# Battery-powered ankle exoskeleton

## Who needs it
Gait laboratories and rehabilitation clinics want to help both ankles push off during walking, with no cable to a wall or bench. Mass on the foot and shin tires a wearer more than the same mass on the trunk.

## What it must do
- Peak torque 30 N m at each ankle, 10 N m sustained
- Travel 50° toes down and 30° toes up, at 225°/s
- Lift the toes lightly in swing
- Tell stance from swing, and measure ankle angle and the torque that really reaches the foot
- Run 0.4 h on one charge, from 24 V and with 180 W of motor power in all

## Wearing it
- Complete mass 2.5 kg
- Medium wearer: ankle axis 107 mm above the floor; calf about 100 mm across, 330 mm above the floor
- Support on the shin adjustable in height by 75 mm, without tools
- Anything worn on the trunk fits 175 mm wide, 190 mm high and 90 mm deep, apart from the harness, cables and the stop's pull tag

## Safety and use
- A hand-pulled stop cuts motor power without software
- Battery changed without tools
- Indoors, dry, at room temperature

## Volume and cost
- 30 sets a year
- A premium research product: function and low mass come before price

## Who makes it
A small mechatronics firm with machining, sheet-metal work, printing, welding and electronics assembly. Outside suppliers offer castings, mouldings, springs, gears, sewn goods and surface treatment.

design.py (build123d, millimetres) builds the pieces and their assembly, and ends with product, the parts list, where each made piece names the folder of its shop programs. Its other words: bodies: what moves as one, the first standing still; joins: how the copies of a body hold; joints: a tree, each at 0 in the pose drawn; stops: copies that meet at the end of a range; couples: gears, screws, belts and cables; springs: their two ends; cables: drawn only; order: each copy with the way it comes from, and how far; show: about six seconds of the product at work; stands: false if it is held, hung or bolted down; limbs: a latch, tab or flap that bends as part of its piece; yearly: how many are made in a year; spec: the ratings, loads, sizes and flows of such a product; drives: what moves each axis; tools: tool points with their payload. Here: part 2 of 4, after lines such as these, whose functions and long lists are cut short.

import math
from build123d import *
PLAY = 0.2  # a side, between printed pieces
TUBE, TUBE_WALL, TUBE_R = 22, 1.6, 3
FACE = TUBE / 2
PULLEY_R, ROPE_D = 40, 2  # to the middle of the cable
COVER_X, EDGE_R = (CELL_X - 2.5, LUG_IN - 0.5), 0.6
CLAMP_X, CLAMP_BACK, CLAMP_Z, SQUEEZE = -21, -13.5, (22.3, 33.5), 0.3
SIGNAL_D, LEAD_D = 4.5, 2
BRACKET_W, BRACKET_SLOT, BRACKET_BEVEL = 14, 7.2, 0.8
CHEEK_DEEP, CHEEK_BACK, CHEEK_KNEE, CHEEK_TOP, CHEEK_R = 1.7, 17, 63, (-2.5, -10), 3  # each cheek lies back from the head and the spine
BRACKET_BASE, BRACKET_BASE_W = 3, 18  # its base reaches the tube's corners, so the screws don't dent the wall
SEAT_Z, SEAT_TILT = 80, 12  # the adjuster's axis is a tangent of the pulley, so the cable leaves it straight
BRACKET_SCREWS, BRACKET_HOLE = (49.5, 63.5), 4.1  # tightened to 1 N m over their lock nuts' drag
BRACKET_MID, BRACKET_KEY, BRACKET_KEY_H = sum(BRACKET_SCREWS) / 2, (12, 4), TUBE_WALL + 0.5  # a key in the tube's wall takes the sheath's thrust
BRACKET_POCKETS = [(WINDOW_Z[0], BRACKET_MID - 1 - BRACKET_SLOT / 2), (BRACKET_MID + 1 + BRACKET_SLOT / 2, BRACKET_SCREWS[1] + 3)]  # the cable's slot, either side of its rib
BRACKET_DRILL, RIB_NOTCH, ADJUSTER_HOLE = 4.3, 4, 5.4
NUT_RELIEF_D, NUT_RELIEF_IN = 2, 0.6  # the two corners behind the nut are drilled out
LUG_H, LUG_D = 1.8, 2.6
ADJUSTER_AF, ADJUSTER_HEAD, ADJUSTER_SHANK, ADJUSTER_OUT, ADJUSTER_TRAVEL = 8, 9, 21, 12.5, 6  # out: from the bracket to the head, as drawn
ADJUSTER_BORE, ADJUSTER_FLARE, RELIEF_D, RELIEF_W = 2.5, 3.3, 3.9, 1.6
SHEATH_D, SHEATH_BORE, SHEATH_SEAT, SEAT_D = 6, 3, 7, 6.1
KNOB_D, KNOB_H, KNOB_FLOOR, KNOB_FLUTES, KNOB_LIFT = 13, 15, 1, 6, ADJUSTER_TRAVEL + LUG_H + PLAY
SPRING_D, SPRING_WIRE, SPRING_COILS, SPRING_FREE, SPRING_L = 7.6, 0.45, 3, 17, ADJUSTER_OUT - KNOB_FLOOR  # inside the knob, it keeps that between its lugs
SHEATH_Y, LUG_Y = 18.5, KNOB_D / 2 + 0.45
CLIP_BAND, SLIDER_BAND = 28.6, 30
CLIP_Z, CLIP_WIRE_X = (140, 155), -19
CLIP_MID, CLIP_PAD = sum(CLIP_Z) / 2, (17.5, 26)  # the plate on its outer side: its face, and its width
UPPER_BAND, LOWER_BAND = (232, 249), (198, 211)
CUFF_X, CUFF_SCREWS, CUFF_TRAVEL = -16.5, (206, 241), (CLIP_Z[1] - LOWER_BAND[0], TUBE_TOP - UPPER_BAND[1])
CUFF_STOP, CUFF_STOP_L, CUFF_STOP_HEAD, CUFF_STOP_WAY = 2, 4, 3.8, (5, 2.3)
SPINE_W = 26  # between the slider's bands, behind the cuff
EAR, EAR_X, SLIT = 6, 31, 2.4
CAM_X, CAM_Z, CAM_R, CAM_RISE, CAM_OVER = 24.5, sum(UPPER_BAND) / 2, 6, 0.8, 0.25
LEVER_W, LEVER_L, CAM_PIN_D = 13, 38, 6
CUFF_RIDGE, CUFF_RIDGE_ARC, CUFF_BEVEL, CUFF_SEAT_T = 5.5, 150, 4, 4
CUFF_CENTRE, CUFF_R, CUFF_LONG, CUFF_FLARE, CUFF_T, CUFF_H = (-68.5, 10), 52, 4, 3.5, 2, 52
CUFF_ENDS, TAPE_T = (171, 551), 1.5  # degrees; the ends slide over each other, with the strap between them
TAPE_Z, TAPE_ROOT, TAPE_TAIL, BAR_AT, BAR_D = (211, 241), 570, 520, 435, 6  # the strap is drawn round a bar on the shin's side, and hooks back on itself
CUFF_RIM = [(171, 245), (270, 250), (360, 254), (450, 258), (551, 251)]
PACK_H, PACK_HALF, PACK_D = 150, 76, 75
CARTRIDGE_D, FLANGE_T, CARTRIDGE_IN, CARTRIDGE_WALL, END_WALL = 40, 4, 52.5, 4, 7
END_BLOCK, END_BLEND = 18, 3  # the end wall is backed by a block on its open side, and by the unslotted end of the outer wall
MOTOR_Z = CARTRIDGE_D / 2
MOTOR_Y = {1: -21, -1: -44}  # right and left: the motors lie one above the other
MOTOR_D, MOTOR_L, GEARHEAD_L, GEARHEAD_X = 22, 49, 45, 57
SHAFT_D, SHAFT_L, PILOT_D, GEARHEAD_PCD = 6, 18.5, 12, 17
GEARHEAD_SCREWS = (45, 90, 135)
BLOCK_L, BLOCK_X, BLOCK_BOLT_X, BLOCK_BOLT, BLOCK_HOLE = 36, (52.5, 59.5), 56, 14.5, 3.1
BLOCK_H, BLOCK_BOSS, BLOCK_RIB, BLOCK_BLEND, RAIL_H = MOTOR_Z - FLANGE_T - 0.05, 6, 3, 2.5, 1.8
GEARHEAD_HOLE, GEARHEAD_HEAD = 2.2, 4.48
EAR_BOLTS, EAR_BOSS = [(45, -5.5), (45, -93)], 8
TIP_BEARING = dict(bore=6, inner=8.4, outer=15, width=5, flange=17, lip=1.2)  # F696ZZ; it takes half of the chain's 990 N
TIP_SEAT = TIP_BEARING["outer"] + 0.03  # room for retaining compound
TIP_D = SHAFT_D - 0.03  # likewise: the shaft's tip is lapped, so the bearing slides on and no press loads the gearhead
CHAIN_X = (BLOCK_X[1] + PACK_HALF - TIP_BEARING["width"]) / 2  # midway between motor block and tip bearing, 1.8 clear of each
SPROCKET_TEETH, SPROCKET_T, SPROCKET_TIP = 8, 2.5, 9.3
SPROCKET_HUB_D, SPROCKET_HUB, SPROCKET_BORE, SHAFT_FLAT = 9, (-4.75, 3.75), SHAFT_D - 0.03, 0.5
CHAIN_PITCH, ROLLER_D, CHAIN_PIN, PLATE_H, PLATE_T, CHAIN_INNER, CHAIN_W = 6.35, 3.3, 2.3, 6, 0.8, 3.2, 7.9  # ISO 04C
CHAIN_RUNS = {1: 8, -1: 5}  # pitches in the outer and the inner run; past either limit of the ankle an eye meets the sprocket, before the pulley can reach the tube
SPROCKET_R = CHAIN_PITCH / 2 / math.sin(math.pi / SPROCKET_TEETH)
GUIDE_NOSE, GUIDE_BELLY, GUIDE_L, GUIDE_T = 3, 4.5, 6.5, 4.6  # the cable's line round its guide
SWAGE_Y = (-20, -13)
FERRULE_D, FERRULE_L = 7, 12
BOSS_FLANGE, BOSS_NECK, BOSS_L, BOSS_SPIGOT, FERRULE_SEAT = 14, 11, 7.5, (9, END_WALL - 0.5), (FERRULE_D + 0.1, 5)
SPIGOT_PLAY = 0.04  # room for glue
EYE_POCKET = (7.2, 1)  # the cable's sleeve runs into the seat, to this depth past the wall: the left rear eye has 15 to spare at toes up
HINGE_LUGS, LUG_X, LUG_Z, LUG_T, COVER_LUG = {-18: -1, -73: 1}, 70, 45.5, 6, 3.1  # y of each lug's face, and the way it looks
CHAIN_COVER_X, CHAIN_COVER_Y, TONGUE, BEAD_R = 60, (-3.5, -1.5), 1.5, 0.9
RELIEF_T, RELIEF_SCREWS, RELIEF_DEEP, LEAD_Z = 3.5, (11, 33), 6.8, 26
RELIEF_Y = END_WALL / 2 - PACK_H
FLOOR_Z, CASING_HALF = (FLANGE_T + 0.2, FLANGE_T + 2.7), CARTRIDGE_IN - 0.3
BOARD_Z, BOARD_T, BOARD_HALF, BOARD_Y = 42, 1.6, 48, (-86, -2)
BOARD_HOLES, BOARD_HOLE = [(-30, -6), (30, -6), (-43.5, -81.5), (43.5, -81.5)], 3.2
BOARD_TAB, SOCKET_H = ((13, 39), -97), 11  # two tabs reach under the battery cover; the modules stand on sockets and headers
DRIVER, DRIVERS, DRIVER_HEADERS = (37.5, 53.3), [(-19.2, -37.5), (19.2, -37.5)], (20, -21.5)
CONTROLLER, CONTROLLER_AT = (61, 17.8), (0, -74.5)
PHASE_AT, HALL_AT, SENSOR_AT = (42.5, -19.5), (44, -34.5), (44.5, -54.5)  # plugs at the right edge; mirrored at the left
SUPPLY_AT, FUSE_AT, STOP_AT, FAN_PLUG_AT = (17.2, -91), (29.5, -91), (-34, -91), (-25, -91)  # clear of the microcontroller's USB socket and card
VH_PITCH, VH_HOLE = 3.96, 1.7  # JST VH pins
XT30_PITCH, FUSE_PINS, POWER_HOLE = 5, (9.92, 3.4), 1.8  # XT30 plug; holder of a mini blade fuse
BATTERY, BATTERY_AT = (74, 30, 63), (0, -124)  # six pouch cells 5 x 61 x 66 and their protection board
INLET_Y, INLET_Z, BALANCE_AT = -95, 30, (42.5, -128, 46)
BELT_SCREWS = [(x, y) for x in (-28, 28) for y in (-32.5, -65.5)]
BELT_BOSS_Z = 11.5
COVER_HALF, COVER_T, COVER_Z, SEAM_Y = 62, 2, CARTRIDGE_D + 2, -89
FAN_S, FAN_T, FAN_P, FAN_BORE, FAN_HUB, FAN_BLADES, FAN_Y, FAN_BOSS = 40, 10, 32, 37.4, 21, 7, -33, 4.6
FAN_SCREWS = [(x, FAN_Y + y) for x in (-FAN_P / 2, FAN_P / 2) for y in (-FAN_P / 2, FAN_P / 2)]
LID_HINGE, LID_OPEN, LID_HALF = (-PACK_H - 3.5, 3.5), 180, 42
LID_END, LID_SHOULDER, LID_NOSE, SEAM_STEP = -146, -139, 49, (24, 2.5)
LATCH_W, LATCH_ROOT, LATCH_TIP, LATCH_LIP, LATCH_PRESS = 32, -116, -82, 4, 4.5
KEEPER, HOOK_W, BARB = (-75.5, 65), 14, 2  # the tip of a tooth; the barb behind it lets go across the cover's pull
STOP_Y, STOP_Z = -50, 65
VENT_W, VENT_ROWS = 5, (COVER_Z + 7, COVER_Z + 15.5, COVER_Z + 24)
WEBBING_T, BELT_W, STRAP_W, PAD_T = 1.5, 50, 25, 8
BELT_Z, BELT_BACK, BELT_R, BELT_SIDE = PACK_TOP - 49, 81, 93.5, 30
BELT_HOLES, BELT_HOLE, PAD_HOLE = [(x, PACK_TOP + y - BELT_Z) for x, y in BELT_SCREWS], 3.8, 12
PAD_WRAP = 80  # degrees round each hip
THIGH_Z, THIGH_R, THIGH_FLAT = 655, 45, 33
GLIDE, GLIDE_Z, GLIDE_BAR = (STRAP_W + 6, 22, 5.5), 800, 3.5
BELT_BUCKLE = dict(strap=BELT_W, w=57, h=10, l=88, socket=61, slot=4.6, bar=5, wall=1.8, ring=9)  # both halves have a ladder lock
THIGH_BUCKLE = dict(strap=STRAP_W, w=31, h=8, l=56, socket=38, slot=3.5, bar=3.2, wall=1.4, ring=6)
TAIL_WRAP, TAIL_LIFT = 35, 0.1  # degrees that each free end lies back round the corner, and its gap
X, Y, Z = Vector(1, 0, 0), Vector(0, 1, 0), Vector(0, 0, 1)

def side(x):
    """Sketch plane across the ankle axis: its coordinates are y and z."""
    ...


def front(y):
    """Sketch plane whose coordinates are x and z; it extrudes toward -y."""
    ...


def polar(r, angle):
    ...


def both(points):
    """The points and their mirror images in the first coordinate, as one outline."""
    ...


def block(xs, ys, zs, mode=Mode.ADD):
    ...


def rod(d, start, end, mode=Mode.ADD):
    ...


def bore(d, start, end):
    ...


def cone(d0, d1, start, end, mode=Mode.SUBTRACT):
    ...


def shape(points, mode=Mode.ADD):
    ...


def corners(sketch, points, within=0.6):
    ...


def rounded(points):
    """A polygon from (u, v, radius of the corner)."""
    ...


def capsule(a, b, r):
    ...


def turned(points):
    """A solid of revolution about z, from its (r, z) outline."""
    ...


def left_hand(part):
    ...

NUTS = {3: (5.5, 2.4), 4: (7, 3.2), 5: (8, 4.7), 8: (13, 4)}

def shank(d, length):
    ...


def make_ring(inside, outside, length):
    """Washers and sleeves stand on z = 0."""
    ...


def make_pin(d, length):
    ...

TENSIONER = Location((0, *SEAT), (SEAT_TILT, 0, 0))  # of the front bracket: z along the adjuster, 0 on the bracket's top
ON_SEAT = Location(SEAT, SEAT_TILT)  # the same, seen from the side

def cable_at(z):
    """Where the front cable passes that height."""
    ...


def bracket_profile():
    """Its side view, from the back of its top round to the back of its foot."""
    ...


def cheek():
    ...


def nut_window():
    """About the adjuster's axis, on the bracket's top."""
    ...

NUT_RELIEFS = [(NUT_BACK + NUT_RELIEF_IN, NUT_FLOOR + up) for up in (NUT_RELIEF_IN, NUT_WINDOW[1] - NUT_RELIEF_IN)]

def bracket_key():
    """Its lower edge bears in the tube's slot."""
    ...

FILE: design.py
def make_sheath_bracket():
    floor, profile = FACE + BRACKET_BASE, bracket_profile()
    with BuildPart() as bracket:
        with BuildSketch(side(0)):
            shape(profile)
        extrude(amount=BRACKET_W / 2, both=True)
        chamfer(bracket.edges().filter_by(Axis(TENSIONER)), BRACKET_BEVEL)  # the brow
        for s in (-1, 1):
            extrude(side(s * (BRACKET_W / 2 - CHEEK_DEEP)) * cheek(), amount=CHEEK_DEEP, dir=s * X, taper=-45, mode=Mode.SUBTRACT)
        with BuildSketch(side(0)):
            shape(profile)
            with Locations((floor, SEAT_Z)):
                Rectangle(2 * TUBE, 2 * SEAT_Z, align=(Align.MIN, Align.CENTER), mode=Mode.SUBTRACT)
        extrude(amount=BRACKET_BASE_W / 2, both=True)
        with BuildSketch(front(floor)):  # the slot takes the screws' heads, and keeps their nuts from turning
            for low, high in BRACKET_POCKETS:
                capsule((0, low), (0, high), BRACKET_SLOT / 2)
        extrude(amount=-TUBE, mode=Mode.SUBTRACT)
        bore(RIB_NOTCH, cable_at(BRACKET_MID - 5), cable_at(BRACKET_MID + 5))
        for z in BRACKET_SCREWS:
            bore(BRACKET_DRILL, (0, FACE, z), (0, floor, z))
        with BuildSketch(front(FACE)):
            add(bracket_key())
        extrude(amount=BRACKET_KEY_H)
        with BuildSketch(side(0) * ON_SEAT):
            add(nut_window())
            with Locations(*NUT_RELIEFS):
                Circle(NUT_RELIEF_D / 2)
        extrude(amount=BRACKET_W / 2, both=True, mode=Mode.SUBTRACT)
        with Locations(TENSIONER):
            bore(ADJUSTER_HOLE, (0, 0, 0), (0, 0, ADJUSTER_OUT - ADJUSTER_SHANK - ADJUSTER_TRAVEL))
            for s in (-1, 1):  # two lugs stand in the knob's flutes
                rod(LUG_D, (0, s * LUG_Y, -0.5), (0, s * LUG_Y, LUG_H))
    return bracket.part


def make_adjuster():
    """A hollow M5 screw whose hexagon takes the sheath's end; z = 0 is under its head."""
    with BuildPart() as adjuster:
        with BuildSketch():
            RegularPolygon(ADJUSTER_AF / 2, 6, major_radius=False)
        extrude(amount=ADJUSTER_HEAD)
        add(turned([*shank(5, ADJUSTER_SHANK), (2.5, -RELIEF_W), (RELIEF_D / 2, -RELIEF_W), (RELIEF_D / 2, 0), (0, 0)]))
        bore(ADJUSTER_BORE, (0, 0, -ADJUSTER_SHANK), (0, 0, ADJUSTER_HEAD))
        cone(ADJUSTER_FLARE, 0, (0, 0, -ADJUSTER_SHANK), (0, 0, ADJUSTER_FLARE / 2 - ADJUSTER_SHANK))
        bore(SEAT_D, (0, 0, ADJUSTER_HEAD - SHEATH_SEAT), (0, 0, ADJUSTER_HEAD))
    return adjuster.part


def make_knob():
    """Pulled up off the lugs, it turns the adjuster by its hexagon."""
    with BuildPart() as knob:
        add(turned([(2.5 + PLAY, 0), (KNOB_D / 2, 0), (KNOB_D / 2, KNOB_H - 1.5), (KNOB_D / 2 - 0.9, KNOB_H), (2.5 + PLAY, KNOB_H)]))
        with BuildSketch():
            with PolarLocations(KNOB_D / 2 + 0.6, KNOB_FLUTES, 30):
                Circle(1.7)
        extrude(amount=KNOB_H, mode=Mode.SUBTRACT)
        bore(SPRING_D + 2 * PLAY, (0, 0, KNOB_FLOOR), (0, 0, KNOB_H))
        with BuildSketch(Plane.XY.offset(ADJUSTER_OUT - KNOB_LIFT)):  # the hexagon's corners end its lift
            RegularPolygon(ADJUSTER_AF / 2 + PLAY, 6, major_radius=False)
        extrude(amount=KNOB_H, mode=Mode.SUBTRACT)
    return knob.part


def make_knob_spring():
    return make_ring(SPRING_D - 2 * SPRING_WIRE, SPRING_D, SPRING_L)


def band(size, zs):
    with BuildPart() as ring:
        with BuildSketch(Plane.XY.offset(zs[0])):
            RectangleRounded(size, size, 4)
        extrude(amount=zs[1] - zs[0])
        chamfer(ring.edges().filter_by(Plane.XY), 0.5)
    return ring.part


def tube_way(zs, play):
    """The room for the tube in a band, with a lead-in at its lower end."""
    with BuildPart() as room:
        for z, more in ((zs[0], 0.5), (zs[0] + 0.5, 0), (zs[1], 0)):
            with BuildSketch(Plane.XY.offset(z)):
                RectangleRounded(TUBE + 2 * (play + more), TUBE + 2 * (play + more), TUBE_R + play + more)
        loft(ruled=True)
    return room.part


def make_sheath_clip():
    with BuildPart() as clip:
        add(band(CLIP_BAND, CLIP_Z))
        with BuildSketch(side(FACE)):
            with Locations((0, CLIP_MID)):
                RectangleRounded(CLIP_PAD[1], CLIP_Z[1] - CLIP_Z[0], 1.5)
        extrude(amount=CLIP_PAD[0] - FACE)
        fillet(clip.edges().group_by(Axis.X)[-1], EDGE_R)
        bore(7, (FACE + 4.4, 0, CLIP_MID), (CLIP_PAD[0], 0, CLIP_MID))
        with BuildSketch(Plane.XY.offset(CLIP_MID - 3)):  # open jaws for both sheaths and the signal cable
            for turn, reach, d in ((90, SHEATH_Y, SHEATH_D), (270, SHEATH_Y, SHEATH_D), (180, -CLIP_WIRE_X, SIGNAL_D)):
                with Locations(Location(polar(reach, turn), turn)):
                    Circle(d / 2 + 2)
                    with Locations((-3, 0)):
                        Rectangle(6, d + 1)
                    Circle(d / 2 + 0.1, mode=Mode.SUBTRACT)
                    with Locations((d, 0)):
                        Rectangle(2 * d, 0.8 * d, mode=Mode.SUBTRACT)
        extrude(amount=6)
        add(tube_way(CLIP_Z, PLAY), mode=Mode.SUBTRACT)
        bore(4, (FACE, 0, CLIP_MID), (FACE + 5, 0, CLIP_MID))
    return clip.part


def make_slider():
    with BuildPart() as slider:
        add([band(SLIDER_BAND, UPPER_BAND), band(SLIDER_BAND, LOWER_BAND)])
        block((CUFF_X, -FACE), (-SPINE_W / 2, SPINE_W / 2), (LOWER_BAND[0], UPPER_BAND[1]))
        with BuildSketch(front(0)) as ear:
            shape([(FACE, UPPER_BAND[0]), (EAR_X, UPPER_BAND[0]), (EAR_X, UPPER_BAND[1]), (FACE, UPPER_BAND[1])])
            fillet(ear.vertices().group_by(Axis.X)[-1], 4)
        extrude(amount=EAR, both=True)
        add(tube_way((LOWER_BAND[0], UPPER_BAND[0]), PLAY), mode=Mode.SUBTRACT)
        add(tube_way(UPPER_BAND, 0.05), mode=Mode.SUBTRACT)  # slit: it springs open, and the cam draws it shut
        block((0, EAR_X), (-SLIT / 2, SLIT / 2), UPPER_BAND, Mode.SUBTRACT)
        with BuildSketch(Plane.XY.offset(UPPER_BAND[0])):  # the way for the stop screw's head
            with Locations((FACE, 0)):
                RectangleRounded(2 * CUFF_STOP_WAY[1], CUFF_STOP_WAY[0], 0.8)
        extrude(amount=UPPER_BAND[1] - UPPER_BAND[0], mode=Mode.SUBTRACT)
        bore(4.4, (CAM_X, -EAR, CAM_Z), (CAM_X, EAR, CAM_Z))
        with BuildSketch(front(EAR)):  # a collar keeps the bolt's head from turning
            with Locations((CAM_X, CAM_Z)):
                Circle(5.8)
                RegularPolygon(3.5 + 0.1, 6, major_radius=False, mode=Mode.SUBTRACT)
        extrude(amount=-2.5)
        for z in CUFF_SCREWS:
            bore(5, (CUFF_X, 0, z), (-FACE, 0, z))
    return slider.part


def make_cam_lever():
    """About its pivot, shut: the cam's flat lies on the washer, past the highest point."""
    flat = CAM_R + CAM_RISE
    with BuildPart() as lever:
        with BuildSketch(side(0)) as profile:
            with Locations((CAM_RISE, CAM_OVER)):
                Circle(CAM_R)
            with BuildLine():
                Polyline((-3, -3), (flat, CAM_OVER), (flat, -5))
                Spline((flat, -5), (4, -13), (2.2, -24), (0.5, -LEVER_L))
                Line((0.5, -LEVER_L), (-2.5, -LEVER_L))
                Spline((-2.5, -LEVER_L), (-3.4, -26), (-3.6, -14), (-3, -3))
            make_face()
            Circle(CAM_PIN_D / 2 + 0.15, mode=Mode.SUBTRACT)
        extrude(amount=LEVER_W / 2, both=True)
        with BuildSketch(front(0)) as paddle:
            shape(both([(LEVER_W / 2, 8), (LEVER_W / 2, -7), (LEVER_W / 2 - 1, -15), (LEVER_W / 2, -27), (LEVER_W / 2, -LEVER_L)]))
            fillet(paddle.vertices().group_by(Axis.Y)[0], 4)
        extrude(amount=10, both=True, mode=Mode.INTERSECT)
        block((-2.2, 2.2), (-10, 10), (-2.2, 10), Mode.SUBTRACT)  # the screw swings in this slot
    return lever.part


def make_cam_pin():
    with BuildPart() as pin:
        add(make_pin(CAM_PIN_D, LEVER_W))
        bore(4, (0, -CAM_PIN_D, LEVER_W / 2), (0, CAM_PIN_D, LEVER_W / 2))
    return pin.part


def cuff_plane(a):
    """Through the cuff's axis: its coordinates are the radius and z."""
    return Plane((*CUFF_CENTRE, 0), x_dir=(*polar(1, a), 0), z_dir=(*polar(1, a - 90), 0))


def cuff_wall(a, z, out=0):
    """A point of the cuff's outside: a spiral on a cone, which stands upright against the slider."""
    spiral = CUFF_R + CUFF_LONG * math.sin(math.radians(a)) ** 2 - (CUFF_T + TAPE_T) * (a - 360) / 360
    return spiral + out + CUFF_FLARE * (1 - math.cos(math.radians(a))) * (z - LOWER_BAND[0]) / CUFF_H, z


def cuff_section(a, points):
    """points: (z, distance from the outside)."""
    return cuff_plane(a) * rounded([(*cuff_wall(a, z, out), 0) for z, out in points])


def cuff_shell(a):
    """Its section: thickest at the slider, and bevelled to a thin rim."""
    (a0, z0), (a1, z1) = next(pair for pair in zip(CUFF_RIM, CUFF_RIM[1:]) if a <= pair[1][0])
    top = z0 + (z1 - z0) * (1 - math.cos(math.pi * (a - a0) / (a1 - a0))) / 2
    low, ridge = top - CUFF_H, CUFF_RIDGE * math.cos(math.pi / 2 * min(abs(a - 360) / CUFF_RIDGE_ARC, 1)) ** 2
    thick, edge = CUFF_T + ridge, CUFF_T - 0.3 + ridge / 3
    return cuff_section(a, [(low, 0), (top, 0), (top, -edge), (top - CUFF_BEVEL, -thick), (low + CUFF_BEVEL, -thick), (low, -edge)])


def on_bar(z):
    return cuff_plane(BAR_AT).from_local_coords(cuff_wall(BAR_AT, z, TAPE_T + 0.1 + BAR_D / 2))


def make_cuff_right():
    with BuildPart() as cuff:
        loft([cuff_shell(a) for a in range(CUFF_ENDS[0], CUFF_ENDS[1] + 1, 10)])
        block((CUFF_X - 2.7, CUFF_X + 0.5), (-SPINE_W / 2, SPINE_W / 2), (CUFF_SCREWS[0] - 4, UPPER_BAND[1]))  # flat seat on the slider
        block((CUFF_X, 0), (-20, 20), (190, 260), Mode.SUBTRACT)
        for z in CUFF_SCREWS:
            bore(4.4, (CUFF_X - CUFF_SEAT_T, 0, z), (CUFF_X, 0, z))
            bore(8, (CUFF_X - 12, 0, z), (CUFF_X - CUFF_SEAT_T, 0, z))
        lugs_z = (TAPE_Z[0] - 5.5, TAPE_Z[1] + 1)
        rod(BAR_D, on_bar(lugs_z[0] + 2), on_bar(lugs_z[1] + 2))
        for z in lugs_z:
            with BuildSketch(Plane(on_bar(z + 2), x_dir=cuff_plane(BAR_AT).x_dir, z_dir=Z).offset(-2)):
                add(rounded([(-7, -11, 0), (4, -3, 4), (4, 3, 4), (-7, 11, 0)]))
            extrude(amount=4.5)
    return cuff.part


def make_cuff_left():
    return left_hand(make_cuff_right())


def make_cuff_tape_right():
    """Its root is bonded inside the cuff's outer end."""
    layer = lambda a, lift: cuff_section(a, [(z, lift + out) for k, out in enumerate((0.02, TAPE_T - 0.02)) for z in TAPE_Z[::(-1) ** k]])
    over = lambda a: TAPE_T + (BAR_D + 0.2) * math.cos(math.pi / 2 * min((a - BAR_AT) / 25, 1)) ** 2
    with BuildPart() as tape:
        loft([layer(a, 0) for a in range(BAR_AT, TAPE_ROOT + 1, 5)])
        revolve(layer(BAR_AT, 0), Axis(on_bar(TAPE_Z[0]), on_bar(TAPE_Z[1]) - on_bar(TAPE_Z[0])).reverse(), -180)
        loft([layer(a, over(a) + 0.05) for a in range(BAR_AT, BAR_AT + 26, 5)])
        loft([layer(a, over(a) + 0.05) for a in range(BAR_AT + 25, TAPE_TAIL + 1, 5)])
    return tape.part


# ================================================================ drive cartridges
def make_motor():
    """The gearmotor's axis is z, with the gearhead's face on z = 0."""
    tail, r = -GEARHEAD_L - MOTOR_L, MOTOR_D / 2
    with BuildPart() as motor:
        add(turned([(0, -GEARHEAD_L), (r - 0.3, -GEARHEAD_L), (r - 0.3, -GEARHEAD_L - 1.5), (r, -GEARHEAD_L - 1.5), (r, tail + 2.3), (r - 0.2, tail + 2.1), (r, tail + 1.9),
                    (r, tail + 0.5), (r - 0.5, tail), (4, tail), (4, tail - 1), (1.5, tail - 1), (1.5, tail - 5), (0, tail - 5)]))
        block((-4.5, 4.5), (8, 12), (tail, tail + 3), Mode.SUBTRACT)  # the leads come out here
        for a in (30, 150, 210, 270, 330):
            bore(1.6, (*polar(7.5, a), tail), (*polar(7.5, a), tail + 2))
    return motor.part


GEARHEAD_HOLES = [polar(GEARHEAD_PCD / 2, s * a) for s in (1, -1) for a in GEARHEAD_SCREWS]


def make_gearhead():
    with BuildPart() as gearhead:
        add(turned([(0, -GEARHEAD_L), (MOTOR_D / 2, -GEARHEAD_L), (MOTOR_D / 2, -5.2), (MOTOR_D / 2 - 0.2, -5), (MOTOR_D / 2, -4.8), (MOTOR_D / 2, -0.3),
                    (MOTOR_D / 2 - 0.3, 0), (PILOT_D / 2, 0), (PILOT_D / 2, 2), (0, 2)]))
        bore(SHAFT_D + 0.05, (0, 0, -10), (0, 0, 2))
        for x, y in GEARHEAD_HOLES:
            bore(2, (x, y, -4), (x, y, 0))
    return gearhead.part


def make_output_shaft():
    tip = CHAIN_X - GEARHEAD_X + SPROCKET_HUB[1]
    with BuildPart() as shaft:
        add(turned([(0, -10), (SHAFT_D / 2, -10), (SHAFT_D / 2, tip), (TIP_D / 2, tip), (TIP_D / 2, SHAFT_L - 0.3), (TIP_D / 2 - 0.3, SHAFT_L), (0, SHAFT_L)]))
        block((SHAFT_D / 2 - SHAFT_FLAT, SHAFT_D), (-SHAFT_D, SHAFT_D), (CHAIN_X - GEARHEAD_X + SPROCKET_HUB[0], SHAFT_L), Mode.SUBTRACT)
    return shaft.part


def block_crown():
    """Two bosses and the rib between them, seen along the bolts."""
    with BuildSketch() as crown:
        Rectangle(2 * BLOCK_BOLT, BLOCK_RIB)
        with GridLocations(2 * BLOCK_BOLT, 1, 2, 1):
            Circle(BLOCK_BOSS / 2)
        fillet([v for v in crown.vertices() if abs(abs(v.Y) - BLOCK_RIB / 2) < 0.01], BLOCK_BLEND)
    return crown.face()


def make_motor_block():
    """One half, in the gearmotor's coordinates; the other is the same, turned over."""
    low, high, bolt = (x - GEARHEAD_X for x in (*BLOCK_X, BLOCK_BOLT_X))
    with BuildPart() as half:
        block((-BLOCK_L / 2, BLOCK_L / 2), (0, BLOCK_H - RAIL_H - PLAY), (low, high))
        extrude(front(BLOCK_H) * Pos(0, bolt) * block_crown(), amount=RAIL_H + PLAY, dir=-Y)
        bore(MOTOR_D + 0.1, (0, 0, low), (0, 0, 0))
        bore(PILOT_D + 0.1, (0, 0, 0), (0, 0, high))
        for x, y in GEARHEAD_HOLES[:3]:
            bore(GEARHEAD_HOLE, (x, y, 0), (x, y, high))
            cone(GEARHEAD_HEAD, 0, (x, y, high), (x, y, high - GEARHEAD_HEAD / 2))
        for x in (-BLOCK_BOLT, BLOCK_BOLT):
            bore(BLOCK_HOLE, (x, 0, bolt), (x, BLOCK_H, bolt))
    return half.part


def sprocket_outline():
    seat, step = ROLLER_D / 2 + 0.07, 360 / SPROCKET_TEETH
    at = lambda k, s, r, a: (Rot(0, 0, k * step) * Pos(r, s * a)).position
    with BuildSketch() as teeth:
        with BuildLine():
            for k in range(SPROCKET_TEETH):
                lip = (SPROCKET_R - 0.5 * seat, 0.866 * seat)
                ThreePointArc(at(k, -1, *lip), at(k, 1, SPROCKET_R - seat, 0), at(k, 1, *lip))
                tip = polar(SPROCKET_TIP, step / 2 - 3.5)
                for s in (-1, 1):
                    TangentArc(at(k, s, *lip), at(k, s, *tip), tangent=at(k, s, 0.866, 0.5))
                Line(at(k, 1, *tip), at(k + 1, -1, *tip))
        make_face()
    return teeth.sketch


def sprocket_bore():
    with BuildSketch() as hole:
        Circle(SPROCKET_BORE / 2)
        with Locations((SPROCKET_BORE / 2 - SHAFT_FLAT, 0)):
            Rectangle(SHAFT_D, SHAFT_D, align=(Align.MIN, Align.CENTER), mode=Mode.SUBTRACT)
    return hole.face()


def make_sprocket():
    """z = 0 is the middle of its teeth."""
    low, high = SPROCKET_HUB
    with BuildPart() as sprocket:
        extrude(sprocket_outline(), amount=SPROCKET_T / 2, both=True)
        rod(SPROCKET_HUB_D, (0, 0, low), (0, 0, high))
        extrude(sprocket_bore(), amount=high - low, both=True, mode=Mode.SUBTRACT)
    return sprocket.part


def chain_links():
    """Each link's place about the sprocket, with both runs toward -x."""
    pins = [(-k * CHAIN_PITCH, SPROCKET_R) for k in range(CHAIN_RUNS[1], 0, -1)]
    pins += [polar(SPROCKET_R, 90 - k * 360 / SPROCKET_TEETH) for k in range(SPROCKET_TEETH // 2 + 1)]
    pins += [(-k * CHAIN_PITCH, -SPROCKET_R) for k in range(1, CHAIN_RUNS[-1] + 1)]
    return [Location(((a[0] + b[0]) / 2, (a[1] + b[1]) / 2, 0), (0, 0, math.degrees(math.atan2(b[1] - a[1], b[0] - a[0])))) for a, b in zip(pins, pins[1:])]


def make_chain():
    """An open length, drawn as one piece part-way along its travel"""
    links = []
    for gap, pin, length in ((CHAIN_INNER + 2 * PLATE_T + 0.1, CHAIN_PIN, CHAIN_W), (CHAIN_INNER, ROLLER_D, CHAIN_INNER)):
        with BuildPart() as link:
            with BuildSketch(Plane.XY.offset(gap / 2), Plane.XY.offset(-gap / 2 - PLATE_T)):
                SlotCenterToCenter(CHAIN_PITCH, PLATE_H - 0.2)
                with Locations((0, PLATE_H - 0.6), (0, 0.6 - PLATE_H)):
                    Circle(PLATE_H / 2, mode=Mode.SUBTRACT)
            extrude(amount=PLATE_T)
            with Locations((-CHAIN_PITCH / 2, 0), (CHAIN_PITCH / 2, 0)):
                Cylinder(pin / 2, length)
        links.append(link.part)
    with BuildPart() as chain:
        add([links[k % 2].moved(place) for k, place in enumerate(chain_links())])
    return chain.part


def teardrop(grow):
    """The cable's line round the last pin, which is the origin, and on toward -x."""
    with BuildSketch() as drop:
        lean = math.degrees(math.asin((GUIDE_BELLY - GUIDE_NOSE) / GUIDE_L))
        nose, belly = polar(GUIDE_NOSE + grow, 90 - lean), polar(GUIDE_BELLY + grow, 90 - lean)
        with BuildLine():
            ThreePointArc(nose, (GUIDE_NOSE + grow, 0), (nose[0], -nose[1]))
            ThreePointArc((belly[0] - GUIDE_L, belly[1]), (-GUIDE_L - GUIDE_BELLY - grow, 0), (belly[0] - GUIDE_L, -belly[1]))
            for s in (-1, 1):
                Line((nose[0], s * nose[1]), (belly[0] - GUIDE_L, s * belly[1]))
        make_face()
    return drop.sketch


def make_cable_guide():
    with BuildPart() as guide:
        extrude(teardrop(0), amount=GUIDE_T / 2, both=True)
        extrude(teardrop(2) - teardrop(-ROPE_D / 2), amount=ROPE_D / 2 + 0.1, both=True, mode=Mode.SUBTRACT)
        bore(CHAIN_PIN + 0.1, (0, 0, -GUIDE_T), (0, 0, GUIDE_T))
    return guide.part


def make_cable_eye():
    """The end of the drive cable, looped round its guide and closed by an oval sleeve."""
    with BuildPart() as eye:
        with BuildSketch(Plane.XY.offset(-ROPE_D / 2)):
            add(teardrop(ROPE_D / 2))
            shape([(-GUIDE_L - 2.5, 4.85), (SWAGE_Y[1], 2), (SWAGE_Y[1], -2), (-GUIDE_L - 2.5, -4.85)])
            add(teardrop(0.02 - ROPE_D / 2), mode=Mode.SUBTRACT)
        extrude(amount=ROPE_D)
        with BuildSketch(side(SWAGE_Y[0])):
            SlotOverall(6, 4)
        extrude(amount=SWAGE_Y[1] - SWAGE_Y[0])
    return eye.part


def cover_beads():
    return [(CHAIN_COVER_X + 1.5, s * (MOTOR_Z - FLANGE_T + TONGUE - 0.5)) for s in (-1, 1)]


def insert_hole(at, way, through):
    """For an M3 heat-set insert, with room for the screw's tip behind it."""
    bore(4, at, Vector(at) + 4 * Vector(way))
    bore(3.3, at, Vector(at) + through * Vector(way))

def cartridge(hand):
    """As for the right side, with its motor at that hand's height."""
    motor, wall, end, backing = MOTOR_Y[hand], PACK_HALF - CARTRIDGE_WALL, END_WALL - PACK_H, END_BLOCK - PACK_H
    bolts = [*EAR_BOLTS, *[(BLOCK_BOLT_X, motor + y) for y in (-BLOCK_BOLT, BLOCK_BOLT)]]
    with BuildPart() as frame:
        with BuildSketch() as plan:
            (x0, y0), (x1, y1) = EAR_BOLTS
            points = [(PACK_HALF, 0), (x0 - 5.5, 0), (x0 - 5.5, y0 - 4), (CARTRIDGE_IN, y0 - 11), (CARTRIDGE_IN, y1 + 13), (x1 - 5.5, y1 + 3.5), (x1 - 5.5, y1 - 3.5),
                      (CARTRIDGE_IN, y1 - 13), (CARTRIDGE_IN, -PACK_H), (PACK_HALF, -PACK_H)]
            shape(points)
            fillet(corners(plan, points[:8] + points[9:]), 3.5)
        extrude(amount=CARTRIDGE_D)
        chamfer(frame.edges().filter_by(Plane.XY), 0.8)
        with BuildSketch(Plane.XY.offset(FLANGE_T)):
            add(rounded([(0, 1, 0), (0, backing, 0), (CHAIN_COVER_X + 1.5, backing, 0), (CHAIN_COVER_X + 1.5, end, 0), (wall, end, END_BLEND), (wall, 1, 0)]))
        extrude(amount=CARTRIDGE_D - 2 * FLANGE_T, mode=Mode.SUBTRACT)
        shoulder = motor - BLOCK_BOLT - BLOCK_BOSS / 2 - 0.1
        for z, way in ((FLANGE_T, 1), (CARTRIDGE_D - FLANGE_T, -1)):  # a rail along each flange; its cross rib backs the motor block
            block((CARTRIDGE_IN, CHAIN_COVER_X + 1.5), (shoulder - 2, shoulder), (z, z + way * RAIL_H))
            block((CHAIN_COVER_X - 0.5, CHAIN_COVER_X + 1.5), (end, shoulder), (z, z + way * RAIL_H))
        block((CARTRIDGE_IN, CHAIN_COVER_X - 0.5), (-2.6, 0), (FLANGE_T, CARTRIDGE_D - FLANGE_T))  # a post joins the flanges at the top
        with BuildSketch(side(wall)):  # the outer wall is slotted
            for y0, y1 in ((motor - 14, (motor + end - 14) / 2 + 2), ((motor + end - 14) / 2 - 2, backing)):
                for k in (-1, 0, 1):
                    with Locations(((y0 + y1) / 2, MOTOR_Z + 10 * k)):
                        SlotOverall(y0 - y1, 6)
            with Locations((motor, MOTOR_Z)):
                Circle(TIP_SEAT / 2)
        extrude(amount=CARTRIDGE_WALL, mode=Mode.SUBTRACT)
        bore(TIP_BEARING["flange"] + 0.3, (PACK_HALF - TIP_BEARING["lip"], motor, MOTOR_Z), (PACK_HALF, motor, MOTOR_Z))
        for z in (MOTOR_Z - SPROCKET_R, MOTOR_Z + SPROCKET_R):  # reamed for the sheath seats
            bore(BOSS_SPIGOT[0], (CHAIN_X, end + 1, z), (CHAIN_X, -PACK_H, z))
        groove = (CHAIN_COVER_Y[0] - PLAY, CHAIN_COVER_Y[1] + PLAY)  # for the chain cover, with a dimple for each of its beads
        block((CHAIN_COVER_X - PLAY, PACK_HALF), groove, (FLANGE_T - TONGUE, CARTRIDGE_D - FLANGE_T + TONGUE), Mode.SUBTRACT)
        block((CHAIN_COVER_X - PLAY, PACK_HALF), (groove[1], 1), (FLANGE_T, CARTRIDGE_D - FLANGE_T), Mode.SUBTRACT)
        for x, z in cover_beads():
            bore(2 * (BEAD_R + PLAY), (x, groove[0], MOTOR_Z + z), (x, groove[1], MOTOR_Z + z))
        for y, way in HINGE_LUGS.items():
            with BuildSketch(front(y)):
                with Locations((LUG_X, LUG_Z)):
                    Circle(4)
                shape([(LUG_X - 4, CARTRIDGE_D - 1), (LUG_X + 4, CARTRIDGE_D - 1), (LUG_X + 4, LUG_Z), (LUG_X - 4, LUG_Z)])
            extrude(amount=way * LUG_T)
            insert_hole((LUG_X, y, LUG_Z), (0, -way, 0), LUG_T)
        for x, y in bolts:
            bore(3.2, (x, y, 0), (x, y, CARTRIDGE_D))
            with BuildSketch():
                with Locations((x, y)):
                    RegularPolygon(NUTS[3][0] / 2 + 0.1, 6, major_radius=False, rotation=30)
            extrude(amount=NUTS[3][1] + 0.1, mode=Mode.SUBTRACT)
        for z, d in ((MOTOR_Z, SIGNAL_D), (LEAD_Z, LEAD_D)):  # beds of the signal cables, under the strain relief
            bed = CARTRIDGE_IN + d / 2 - SQUEEZE
            bore(d, (bed, backing, z), (bed, -PACK_H, z))
            block((CARTRIDGE_IN, bed), (backing, -PACK_H), (z - d / 2, z + d / 2), Mode.SUBTRACT)
        for z in RELIEF_SCREWS:
            bore(2.2, (CARTRIDGE_IN, RELIEF_Y, z), (CARTRIDGE_IN + RELIEF_DEEP, RELIEF_Y, z))
    return frame.part


def make_cartridge_right():
    return cartridge(1)


def make_cartridge_left():
    return left_hand(cartridge(-1))


def make_chain_cover():
    """It slides in over the chain's bend; z = 0 is its middle."""
    half = MOTOR_Z - FLANGE_T
    with BuildPart() as cover:
        block((CHAIN_COVER_X, PACK_HALF), CHAIN_COVER_Y, (PLAY - half - TONGUE, half + TONGUE - PLAY))
        block((CHAIN_COVER_X, PACK_HALF), (CHAIN_COVER_Y[1], 0), (PLAY - half, half - PLAY))
        for s, (x, z) in zip((-1, 1), cover_beads()):  # each tongue is a sprung finger with a bead
            rod(2 * BEAD_R, (x, CHAIN_COVER_Y[0], z), (x, CHAIN_COVER_Y[1], z))
            block((CHAIN_COVER_X, PACK_HALF - 5), (CHAIN_COVER_Y[0], 0), (s * (half - 2), s * (half - 1)), Mode.SUBTRACT)
        block((PACK_HALF - 3, PACK_HALF), (0, 2), (-8, 8))  # finger grip
    return cover.part


def make_strain_relief():
    with BuildPart() as bar:
        with BuildSketch():
            RectangleRounded(END_WALL, RELIEF_SCREWS[1] - RELIEF_SCREWS[0] + 7, 1.5)
            with GridLocations(1, RELIEF_SCREWS[1] - RELIEF_SCREWS[0], 1, 2):
                Circle(3.1 / 2, mode=Mode.SUBTRACT)
        extrude(amount=RELIEF_T)
    return bar.part


def boss_outline():
    """The sheath seat's outside, as r and z, from its tip back to its flange."""
    neck, flange = BOSS_NECK / 2, BOSS_FLANGE / 2
    return [(neck - 0.6, BOSS_L), (neck, BOSS_L - 0.6), (neck, 3), (flange, 1.5), (flange, 0)]


def make_sheath_seat():
    """z = 0 lies on the cartridge's end; the ferrule comes from above, the cable's sleeve from below."""
    (spigot, long), (pocket, floor), (seat, deep) = BOSS_SPIGOT, EYE_POCKET, FERRULE_SEAT
    r = (spigot - SPIGOT_PLAY) / 2
    with BuildPart() as boss:
        add(turned([(0, BOSS_L), *boss_outline(), (r, 0), (r, 0.2 - long), (r - 0.2, -long), (0, -long)]))
        bore(seat, (0, 0, BOSS_L - deep), (0, 0, BOSS_L))
        cone(seat + 0.6, seat, (0, 0, BOSS_L), (0, 0, BOSS_L - 0.3))
        bore(pocket, (0, 0, -long), (0, 0, floor))
        cone(pocket + 0.8, pocket, (0, 0, -long), (0, 0, 0.4 - long))
        bore(SHEATH_BORE, (0, 0, floor), (0, 0, BOSS_L))
    return boss.part


def make_ferrule():
    out, inside = FERRULE_D / 2, SHEATH_D / 2
    return turned([(1.25, 0), (out - 0.4, 0), (out, 0.4), (out, FERRULE_L), (inside, FERRULE_L), (inside, 1), (1.25, 1)])


# ================================================================ waist pack
def make_casing():
    top = CARTRIDGE_D - FLANGE_T - 0.1
    (bx, by), (bw, bh, _) = BATTERY_AT, BATTERY
    with BuildPart() as casing:
        block((-CASING_HALF, CASING_HALF), (-PACK_H, 0), FLOOR_Z)
        with BuildSketch():  # its back stands on the belt
            with Locations((0, -PACK_H / 2)):
                Rectangle(76, PACK_H)
                with GridLocations(1, (PACK_H - 2) / 3, 1, 3):
                    RectangleRounded(46, PACK_H / 3 - 4, 4, mode=Mode.SUBTRACT)
        extrude(amount=FLOOR_Z[0])
        for y in (-2.5, EAR_BOLTS[1][1] + 4):  # top wall and the wall between drives and battery
            block((-EAR_BOLTS[0][0], EAR_BOLTS[0][0]), (y, y + 2.5), (FLOOR_Z[1], top))
        block((-38, 38), (-2.5, 0), (top, BOARD_Z - 0.5))
        for x, y in both(EAR_BOLTS):
            rod(EAR_BOSS, (x, y, FLOOR_Z[0]), (x, y, top))
            bore(3.2, (x, y, 0), (x, y, top))
        for x, y in BOARD_HOLES:  # posts of the board, each ribbed to the nearest wall
            rod(7, (x, y, FLOOR_Z[1]), (x, y, BOARD_Z))
            block((x - 1.5, x + 1.5), (y, -1 if y > -40 else EAR_BOLTS[1][1] + 5), (FLOOR_Z[1], top))
            bore(2.2, (x, y, BOARD_Z - 9), (x, y, BOARD_Z))
        for x, y in BELT_SCREWS:
            rod(7.5, (x, y, FLOOR_Z[1]), (x, y, BELT_BOSS_Z))
        for hand, y in MOTOR_Y.items():  # a cradle under each motor's tail
            block((-hand * 22, -hand * 26), (y - 9, y + 9), (FLOOR_Z[1], MOTOR_Z - 5))
            bore(MOTOR_D + 0.4, (-33, y, MOTOR_Z), (33, y, MOTOR_Z))
        with BuildSketch(front(1)):
            with GridLocations(27, 9, 2, 3):
                with Locations((0, MOTOR_Z + 1)):
                    SlotOverall(22, 5)
        extrude(amount=4, mode=Mode.SUBTRACT)
        with BuildSketch(Plane.XY.offset(FLOOR_Z[1])):  # battery well
            with Locations(BATTERY_AT):
                RectangleRounded(bw + 4.6, bh + 4.6, 3)
                RectangleRounded(bw + 0.6, bh + 0.6, 1, mode=Mode.SUBTRACT)
                Rectangle(STRAP_W - 3, bh + 6, mode=Mode.SUBTRACT)
        extrude(amount=22)
        for s in (-1, 1):  # slots for the battery's strap
            block((bx - 10.5, bx + 10.5), (by + s * (bh / 2 - 0.2), by + s * (bh / 2 + 2)), (0, FLOOR_Z[1]), Mode.SUBTRACT)
        block((-11, 11), (INLET_Y - 6, INLET_Y + 6), (FLOOR_Z[1], INLET_Z + 10))  # holder of the battery's socket
        block((-7.9, 7.9), (INLET_Y - 4.1, INLET_Y + 4.1), (INLET_Z, INLET_Z + 10), Mode.SUBTRACT)
        block((-6.5, 6.5), (INLET_Y - 3, INLET_Y + 3), (12, INLET_Z), Mode.SUBTRACT)
        block((0, 11), (INLET_Y - 4.5, INLET_Y + 4), (12, INLET_Z - 4), Mode.SUBTRACT)
        for x, y in BELT_SCREWS:
            bore(2.7, (x, y, 0), (x, y, BELT_BOSS_Z))
        for s in (-1, 1):  # knuckles of the battery cover
            with BuildSketch(side(s * 33)):
                capsule(LID_HINGE, (3 - PACK_H, LID_HINGE[1]), 3.2)
                with Locations(LID_HINGE):
                    Circle(2.2 / 2, mode=Mode.SUBTRACT)
            extrude(amount=4, both=True)
    return casing.part


def cover_slots(ys, rows):
    with BuildSketch() as slots:
        for y0, y1 in ys:
            with Locations(*[((y0 + y1) / 2, z) for z in rows]):
                SlotOverall(abs(y1 - y0), VENT_W)
    return slots.sketch


def make_board_cover():
    under = PACK_D - COVER_T
    with BuildPart() as cover:
        for inset, zs, mode in ((0, (COVER_Z, PACK_D), Mode.ADD), (COVER_T, (COVER_Z, under), Mode.SUBTRACT)):
            with BuildSketch(Plane.XY.offset(zs[0])) as plan:
                points = both([(46 - 0.7 * inset, 5 - inset), (49 - 0.7 * inset, -2 - inset), (COVER_HALF - inset, -2 - inset), (COVER_HALF - inset, SEAM_Y - inset)])
                shape(points)
                fillet([v for v in plan.vertices() if v.Y > -10], 3.5 - inset)
            extrude(amount=zs[1] - zs[0], mode=mode)
            if not inset:
                chamfer(cover.edges().group_by(Axis.Z)[-1], 0.8)
        for s, lower in ((1, -48), (-1, STOP_Y - 10)):
            for slots in (cover_slots([(-8, -40), (lower, -80)], VENT_ROWS[1:]), cover_slots([(-27, -62)], VENT_ROWS[:1])):
                extrude(side(s * COVER_HALF) * slots, amount=3, dir=-s * X, mode=Mode.SUBTRACT)
        with BuildSketch(front(6)):
            add(cover_slots([(-37, -3), (3, 37)], VENT_ROWS))
        extrude(amount=5, mode=Mode.SUBTRACT)
        block((-LATCH_W / 2 - 1, LATCH_W / 2 + 1), (SEAM_Y - 1, LATCH_TIP + 0.5), (under - 1, PACK_D), Mode.SUBTRACT)
        block((-SEAM_STEP[0] - 0.5, SEAM_STEP[0] + 0.5), (SEAM_Y - 1, SEAM_Y + SEAM_STEP[1]), (under - 1, PACK_D), Mode.SUBTRACT)
        block((-HOOK_W / 2 - 1, HOOK_W / 2 + 1), (LATCH_TIP, KEEPER[0]), (under, PACK_D - 0.8), Mode.SUBTRACT)
        with BuildSketch(side(0)):  # keeper: its ramp bends the latch down as the battery cover shuts
            shape([(LATCH_TIP + 0.5, PACK_D - 0.8), (KEEPER[0] - 0.6, KEEPER[1]), KEEPER, (KEEPER[0], PACK_D - 0.8)])
        extrude(amount=HOOK_W / 2 + 1, both=True)
        with BuildSketch(Plane.XY.offset(PACK_D)):  # well for the fan
            with Locations((0, FAN_Y)):
                RectangleRounded(FAN_S + 4.6, FAN_S + 4.6, 5)
        extrude(amount=-FAN_T - 2)
        for x, y in FAN_SCREWS:
            rod(7.5, (x, y, PACK_D - FAN_T), (x, y, PACK_D - FAN_T - FAN_BOSS))
            insert_hole((x, y, PACK_D - FAN_T), (0, 0, -1), FAN_BOSS)
        with BuildSketch(Plane.XY.offset(PACK_D)):
            with Locations((0, FAN_Y)):
                RectangleRounded(FAN_S + 0.6, FAN_S + 0.6, 3)
        extrude(amount=-FAN_T, mode=Mode.SUBTRACT)
        bore(FAN_BORE, (0, FAN_Y, PACK_D), (0, FAN_Y, PACK_D - 17))
        block((-2, 2), (FAN_Y - FAN_S / 2 - 3, FAN_Y), (PACK_D - FAN_T - 2, PACK_D - FAN_T + 2), Mode.SUBTRACT)
        bore(8.2, (-COVER_HALF, STOP_Y, STOP_Z), (3 - COVER_HALF, STOP_Y, STOP_Z))
        for s in (-1, 1):  # lugs: the left two turn on their screws, the right two are clamped
            for y, way in HINGE_LUGS.items():
                with BuildSketch(front(y + way * PLAY * (s < 0))):
                    with Locations((s * LUG_X, LUG_Z)):
                        Circle(3.5)
                    shape([(s * (COVER_HALF - 1), COVER_Z), (s * LUG_X, COVER_Z), (s * LUG_X, LUG_Z + 3.5), (s * (COVER_HALF - 1), LUG_Z + 6)])
                    with Locations((s * LUG_X, LUG_Z)):
                        Circle(3.3 / 2, mode=Mode.SUBTRACT)
                extrude(amount=-way * COVER_LUG)
    return cover.part


def make_battery_cover():
    under, seam, (hy, hz) = PACK_D - COVER_T, SEAM_Y - 0.5, LID_HINGE
    bottom = hy - 3.2
    wall = lambda z, inset=0: (bottom + inset + (LID_END - bottom) * (z - hz) / (PACK_D - hz), z)  # the lower wall leans in from the hinge
    with BuildPart() as room:
        with BuildSketch(Plane.XY.offset(COVER_Z)):
            shape(both([(COVER_HALF - COVER_T, seam), (COVER_HALF - COVER_T, LID_SHOULDER + COVER_T), (LID_NOSE - COVER_T, LID_SHOULDER + COVER_T), (LID_NOSE - COVER_T, bottom)]))
        extrude(amount=under - COVER_Z)
        with BuildSketch(side(0)):
            shape([wall(hz, COVER_T), wall(PACK_D, COVER_T), (seam, PACK_D), (seam, hz)])
        extrude(amount=COVER_HALF, both=True, mode=Mode.INTERSECT)
    with BuildPart() as cover:
        with BuildSketch(Plane.XY.offset(COVER_Z)) as plan:
            shape(both([(COVER_HALF, seam), (COVER_HALF, LID_SHOULDER), (LID_NOSE, LID_SHOULDER), (LID_NOSE, bottom)]))
            fillet(corners(plan, both([(COVER_HALF, LID_SHOULDER)])), 3)
        extrude(amount=PACK_D - COVER_Z)
        with BuildSketch(side(0)):
            shape([wall(hz), wall(PACK_D), (seam, PACK_D), (seam, hz)])
        extrude(amount=COVER_HALF, both=True, mode=Mode.INTERSECT)
        chamfer([e for e in cover.edges().group_by(Axis.Z)[-1] if e.center().Y < seam - 1], 0.8)
        add(room.part, mode=Mode.SUBTRACT)
        block((-SEAM_STEP[0], SEAM_STEP[0]), (seam, seam + SEAM_STEP[1]), (under, PACK_D))
        with BuildSketch(side(0)):
            shape([wall(hz + 4.5), wall(COVER_Z), wall(COVER_Z, COVER_T), wall(hz + 4.5, COVER_T)])
        extrude(amount=LID_HALF, both=True)
        for s in (-1, 1):
            extrude(side(s * COVER_HALF) * cover_slots([(-97, LID_SHOULDER + 7)], VENT_ROWS), amount=3, dir=-s * X, mode=Mode.SUBTRACT)
            with BuildSketch(side(s * 37.3)):
                with Locations(LID_HINGE):
                    Circle(3.2)
                shape([wall(hz), (hy, hz), wall(hz + 6, 4.5), wall(under, 4.5), wall(under, 1), wall(hz + 4.5)])
                with Locations(LID_HINGE):
                    Circle(3.2 / 2, mode=Mode.SUBTRACT)
            extrude(amount=s * (LID_HALF - 37.3))
        with BuildSketch(front(bottom)):
            with Locations((0, 41)):
                with GridLocations(40, 11, 2, 5):
                    SlotOverall(30, 5)
        extrude(amount=bottom - LID_END - COVER_T, mode=Mode.SUBTRACT)
        for s in (-1, 1):  # the latch is a tongue of the lid
            block((s * LATCH_W / 2, s * (LATCH_W / 2 + 1)), (LATCH_ROOT, seam + SEAM_STEP[1]), (under, PACK_D), Mode.SUBTRACT)
        with BuildSketch(side(0)):  # a thumb on its lip presses it down and pulls the cover open
            shape([(seam - 1, under), (seam - 1, PACK_D), (LATCH_TIP - 1.8, PACK_D + LATCH_LIP), (LATCH_TIP, PACK_D + LATCH_LIP), (LATCH_TIP, under)])
        extrude(amount=LATCH_W / 2, both=True)
        with BuildSketch(side(0)):
            y, z = KEEPER[0] + 0.4, KEEPER[1]
            shape([(LATCH_TIP - 0.2, under), (y - 2, z), (y, z), (y, z + BARB), (y + 0.5, z + BARB), (y + 2.8, z - 2.6), (y - 4, z - 2.6), (LATCH_TIP - 5.5, under)])
        extrude(amount=HOOK_W / 2, both=True)
    return cover.part


def make_board():
    with BuildPart() as board:
        with BuildSketch():
            shape(board_outline())
            with Locations(*BOARD_HOLES):
                Circle(BOARD_HOLE / 2, mode=Mode.SUBTRACT)
            for places, grid, d in ((both([PHASE_AT]), (1, VH_PITCH, 1, 3), VH_HOLE), ([SUPPLY_AT], (1, XT30_PITCH, 1, 2), POWER_HOLE), ([FUSE_AT], (*FUSE_PINS, 2, 2), POWER_HOLE)):
                with Locations(*places):
                    with GridLocations(*grid):
                        Circle(d / 2, mode=Mode.SUBTRACT)
        extrude(amount=BOARD_T)
    return board.part


def board_outline():
    """The upper corners are cut away over the cartridges' bolts."""
    (low, top), ((inside, outside), end) = BOARD_Y, BOARD_TAB
    return both([(36, top), (BOARD_HALF - 4, top - 10.5), (BOARD_HALF, top - 10.5), (BOARD_HALF, low), (outside + 1, low), (outside, low - 1), (outside, end), (inside, end),
                 (inside, low - 1), (inside - 1, low)])


def make_driver():
    """Modules and plugs stand on z = 0, the board's top."""
    top = SOCKET_H + BOARD_T
    with BuildPart() as driver:
        block((-DRIVER[0] / 2, DRIVER[0] / 2), (-DRIVER[1] / 2, DRIVER[1] / 2), (SOCKET_H, top))
        block((-11.5, 11.5), (DRIVER_HEADERS[0] - 2.5, DRIVER_HEADERS[0] + 2.5), (0, SOCKET_H))
        block((-14, 14), (DRIVER_HEADERS[1] - 1.25, DRIVER_HEADERS[1] + 1.25), (0, SOCKET_H))
        with Locations((2, 8, top + 0.5)):  # power stage
            with GridLocations(9.5, 7.5, 3, 2):
                Box(5, 6, 1)
        block((2, 10), (-12, -4), (top, top + 1.2))
        block((-18, -12.5), (-12, -4.5), (top, top + 2.5))
        block((-18, -11.5), (15, 22), (top, top + 2.5))
        with Locations((0, 0, top)):
            with GridLocations(9, DRIVER[1] - 4.6, 3, 2):
                Cylinder(1.1, 2 * BOARD_T, mode=Mode.SUBTRACT)
    return driver.part


def make_controller():
    (long, wide), top = CONTROLLER, SOCKET_H + BOARD_T
    with BuildPart() as module:
        block((-long / 2, long / 2), (-wide / 2, wide / 2), (SOCKET_H, top))
        for s in (-1, 1):
            block((-long / 2, long / 2), (s * wide / 2, s * (wide / 2 - 2.5)), (0, SOCKET_H))
        block((-14, -1), (-6, 6), (top, top + 1.2))
        block((-long / 2, 5.5 - long / 2), (-3.8, 3.8), (top, top + 2.6))  # USB socket
        block((long / 2 - 12, long / 2), (-5.8, 5.8), (top, top + 1.5))  # card
    return module.part


def make_fuse():
    """A mini blade fuse in its holder."""
    with BuildPart() as fuse:
        block((-8, 8), (-3.35, 3.35), (0, 7.5))
        block((-5.45, 5.45), (-1.9, 1.9), (7.5, 16.5))
    return fuse.part


def make_plug(long, wide, high):
    """A board header with its keyed plug in it."""
    with BuildPart() as plug:
        block((-wide / 2, wide / 2), (-long / 2, long / 2), (0, 0.65 * high))
        block((0.7 - wide / 2, wide / 2 - 0.7), (0.7 - long / 2, long / 2 - 0.7), (0.65 * high, high))
        block((wide / 2 - 0.7, wide / 2), (-1.5, 1.5), (0.65 * high, 0.9 * high))
    return plug.part


def make_battery():
    with BuildPart() as pack:
        Box(*BATTERY, align=(Align.CENTER, Align.CENTER, Align.MIN))
        fillet(pack.edges(), 2)
    return pack.part


def make_battery_strap():
    """A hook-and-loop tie round the battery and the casing's floor."""
    low = FLOOR_Z[0] - FLOOR_Z[1]
    with BuildPart() as strap:
        with BuildSketch(side(0)):
            with Locations((0, (BATTERY[2] + low) / 2)):
                RectangleRounded(BATTERY[1] + 2.4, BATTERY[2] - low + 2.4, 1.4)
                RectangleRounded(BATTERY[1], BATTERY[2] - low, 0.2, mode=Mode.SUBTRACT)
        extrude(amount=10, both=True)
    return strap.part


def xt60(grow, zs):
    with BuildPart() as body:
        with BuildSketch(Plane.XY.offset(zs[0])):
            shape([(-7.8 - grow, -4 - grow), (5.5, -4 - grow), (7.8 + grow, -1.7), (7.8 + grow, 1.7), (5.5, 4 + grow), (-7.8 - grow, 4 + grow)])
        extrude(amount=zs[1] - zs[0])
    return body.part


def make_battery_socket():
    with BuildPart() as housing:
        add(xt60(0, (0, 16)))
        add(xt60(-0.9, (8, 16)), mode=Mode.SUBTRACT)
    return housing.part


def make_battery_plug():
    with BuildPart() as plug:
        add([xt60(-0.92, (8, 16)), xt60(0, (16, 24))])
    return plug.part


def make_stop_switch():
    """The panel's outer face is z = 0."""
    return turned([(0, -13), (4, -13), (4, 0), (5.5, 0), (5.5, 2), (1.8, 2), (1.8, -10), (0, -10)])


def make_stop_key():
    with BuildPart() as key:
        add(turned([(0, -10), (1.78, -10), (1.78, 2), (5.2, 2), (5.2, 4.5), (4.2, 4.5), (4.2, 5.5), (4.8, 5.5), (4.5, 15), (0, 15)]))
        with BuildSketch(Plane.XZ):
            shape([(-5.5, 15), (5.5, 15), (4, 45), (3, 60), (-3, 60), (-4, 45)])
        extrude(amount=1.5, both=True)
    return key.part


def make_fan_frame():
    with BuildPart() as frame:
        with BuildSketch():
            RectangleRounded(FAN_S, FAN_S, 3.4)
            Circle(FAN_BORE / 2, mode=Mode.SUBTRACT)
            with GridLocations(FAN_P, FAN_P, 2, 2):
                Circle(3.5 / 2, mode=Mode.SUBTRACT)
        extrude(amount=FAN_T)
        with BuildSketch(Plane.XY.offset(FAN_T)):  # pockets between rim, ring and bosses
            RectangleRounded(FAN_S - 2, FAN_S - 2, 4)
            Circle(FAN_BORE / 2 + 1, mode=Mode.SUBTRACT)
            with GridLocations(FAN_P, FAN_P, 2, 2):
                Circle(3.2, mode=Mode.SUBTRACT)
        extrude(amount=-1.5, mode=Mode.SUBTRACT)
        with BuildSketch():
            Circle(FAN_HUB / 2)
            with PolarLocations(14.5, 3, -90):
                Rectangle(10, 3.8)
        extrude(amount=2)
    return frame.part


def make_fan_rotor():
    low, high, tip = 2.05, FAN_T - 0.5, FAN_BORE / 2 - 0.6
    with BuildPart() as blade:
        for r, lean in ((FAN_HUB / 2 - 0.6, 48), (tip + 2, 28)):
            c, s = polar(1, lean)
            half = 2.9 / s
            with BuildSketch(Plane((r, 0, 6), (0, c, s), (1, 0, 0))):
                with BuildLine():
                    ThreePointArc((-half, 0), (0, half * 0.14 + 0.8), (half, 0))
                    ThreePointArc((half, 0), (0, half * 0.14), (-half, 0))
                make_face()
        loft()
        rod(2 * tip, (0, 0, low + 0.4), (0, 0, high), Mode.INTERSECT)
    with BuildPart() as rotor:
        add(turned([(0, low), (FAN_HUB / 2, low), (FAN_HUB / 2, high - 0.6), (FAN_HUB / 2 - 0.6, high), (0, high)]))
        add([blade.part.rotate(Axis.Z, 360 / FAN_BLADES * k) for k in range(FAN_BLADES)])
    return rotor.part


# ================================================================ harness
def strap_stations(run, thick):
    """A strap starts at its middle, on the origin, with its inner side toward +y. run: lengths, and (angle, inner radius) for bends.
    Gives for each stretch the place of its outer face, as a function of the fraction covered, the length so far at its start, and its own length."""
    at, length, out = Location(), 0, []
    for step in run:
        if isinstance(step, tuple):
            angle, r = step
            centre = r + thick if angle > 0 else -r
            move = lambda f, at=at, centre=centre, angle=angle: at * Pos(0, centre) * Rot(0, 0, f * angle) * Pos(0, -centre)
            long = math.radians(abs(angle)) * (r + thick / 2)
        else:
            move, long = lambda f, at=at, step=step: at * Pos(f * step, 0), step
        out.append((move, length, long))
        at, length = move(1), length + long
    return out


def webbing(run, width):
    """A whole strap, from the run of one half; z = 0 is its middle."""
    with BuildPart() as half:
        with BuildSketch():
            with BuildLine():
                stations = strap_stations(run, WEBBING_T)
                point = lambda place, y: (place * Pos(0, y)).position
                for step, (move, _, _) in zip(run, stations):
                    for y in (0, WEBBING_T):
                        ThreePointArc(*[point(move(f), y) for f in (0, 0.5, 1)]) if isinstance(step, tuple) else Line(point(move(0), y), point(move(1), y))
                for place in (Location(), stations[-1][0](1)):
                    Line(point(place, 0), point(place, WEBBING_T))
            make_face()
        extrude(amount=width / 2, both=True)
        mirror(about=Plane.YZ)
    return half.part


def slots_x(size):
    """From a buckle's middle to its outer and its inner slot."""
    outer = size["l"] / 2 - size["bar"] - size["slot"] / 2
    return outer, outer - size["bar"] - size["slot"]


def into_buckle(reach, corner, size):
    """A strap's end goes out through the inner slot, round the middle bar, and back under the outer bar, which pinches it."""
    (outer, inner), t = slots_x(size), WEBBING_T
    rise = size["h"] - size["bar"] / 2 + TAIL_LIFT - 0.6
    return [reach - inner - 1.5 * t, (-90, t), rise, (-180, (outer - inner - t) / 2), rise - t - TAIL_LIFT, (90, t), reach - outer - 1.5 * t, (-TAIL_WRAP, corner + t + TAIL_LIFT)]


BELT_RUN = [BELT_BACK, (90, BELT_R), BELT_SIDE, (90, BELT_R), *into_buckle(BELT_BACK, BELT_R, BELT_BUCKLE)]
THIGH_RUN = [THIGH_FLAT, (90, THIGH_R), 2 * THIGH_FLAT, (90, THIGH_R), *into_buckle(THIGH_FLAT, THIGH_R, THIGH_BUCKLE)]
PAD_RUN = [BELT_BACK, (PAD_WRAP, BELT_R - PAD_T)]
THIGH_HALF = THIGH_FLAT + THIGH_R + WEBBING_T
HANGER_L = BELT_Z + BELT_W / 2 - THIGH_Z + STRAP_W / 2


def make_belt():
    with BuildPart() as belt:
        add(webbing(BELT_RUN, BELT_W))
        for x, z in BELT_HOLES:
            bore(BELT_HOLE, (x, 0, z), (x, WEBBING_T, z))
    return belt.part


def make_thigh_strap():
    return webbing(THIGH_RUN, STRAP_W)


def make_hanger():
    with BuildPart() as hanger:
        with BuildSketch():
            Rectangle(STRAP_W, HANGER_L)
        extrude(amount=WEBBING_T)
    return hanger.part


def make_glide():
    """The hanger's end is sewn round its middle bar; the strap is drawn single"""
    (wide, long, high), low = GLIDE, (WEBBING_T - GLIDE[2]) / 2
    with BuildPart() as glide:
        with BuildSketch(Plane.XY.offset(low)):
            RectangleRounded(wide, long, 3)
            Rectangle(STRAP_W + 0.4, long, mode=Mode.SUBTRACT)
        extrude(amount=high)
        for y, zs in ((0, (low, 0)), *[(s * (long - GLIDE_BAR) / 2, (WEBBING_T, low + high)) for s in (-1, 1)]):
            block((-STRAP_W / 2 - 0.2, STRAP_W / 2 + 0.2), (y - GLIDE_BAR / 2, y + GLIDE_BAR / 2), zs)
    return glide.part
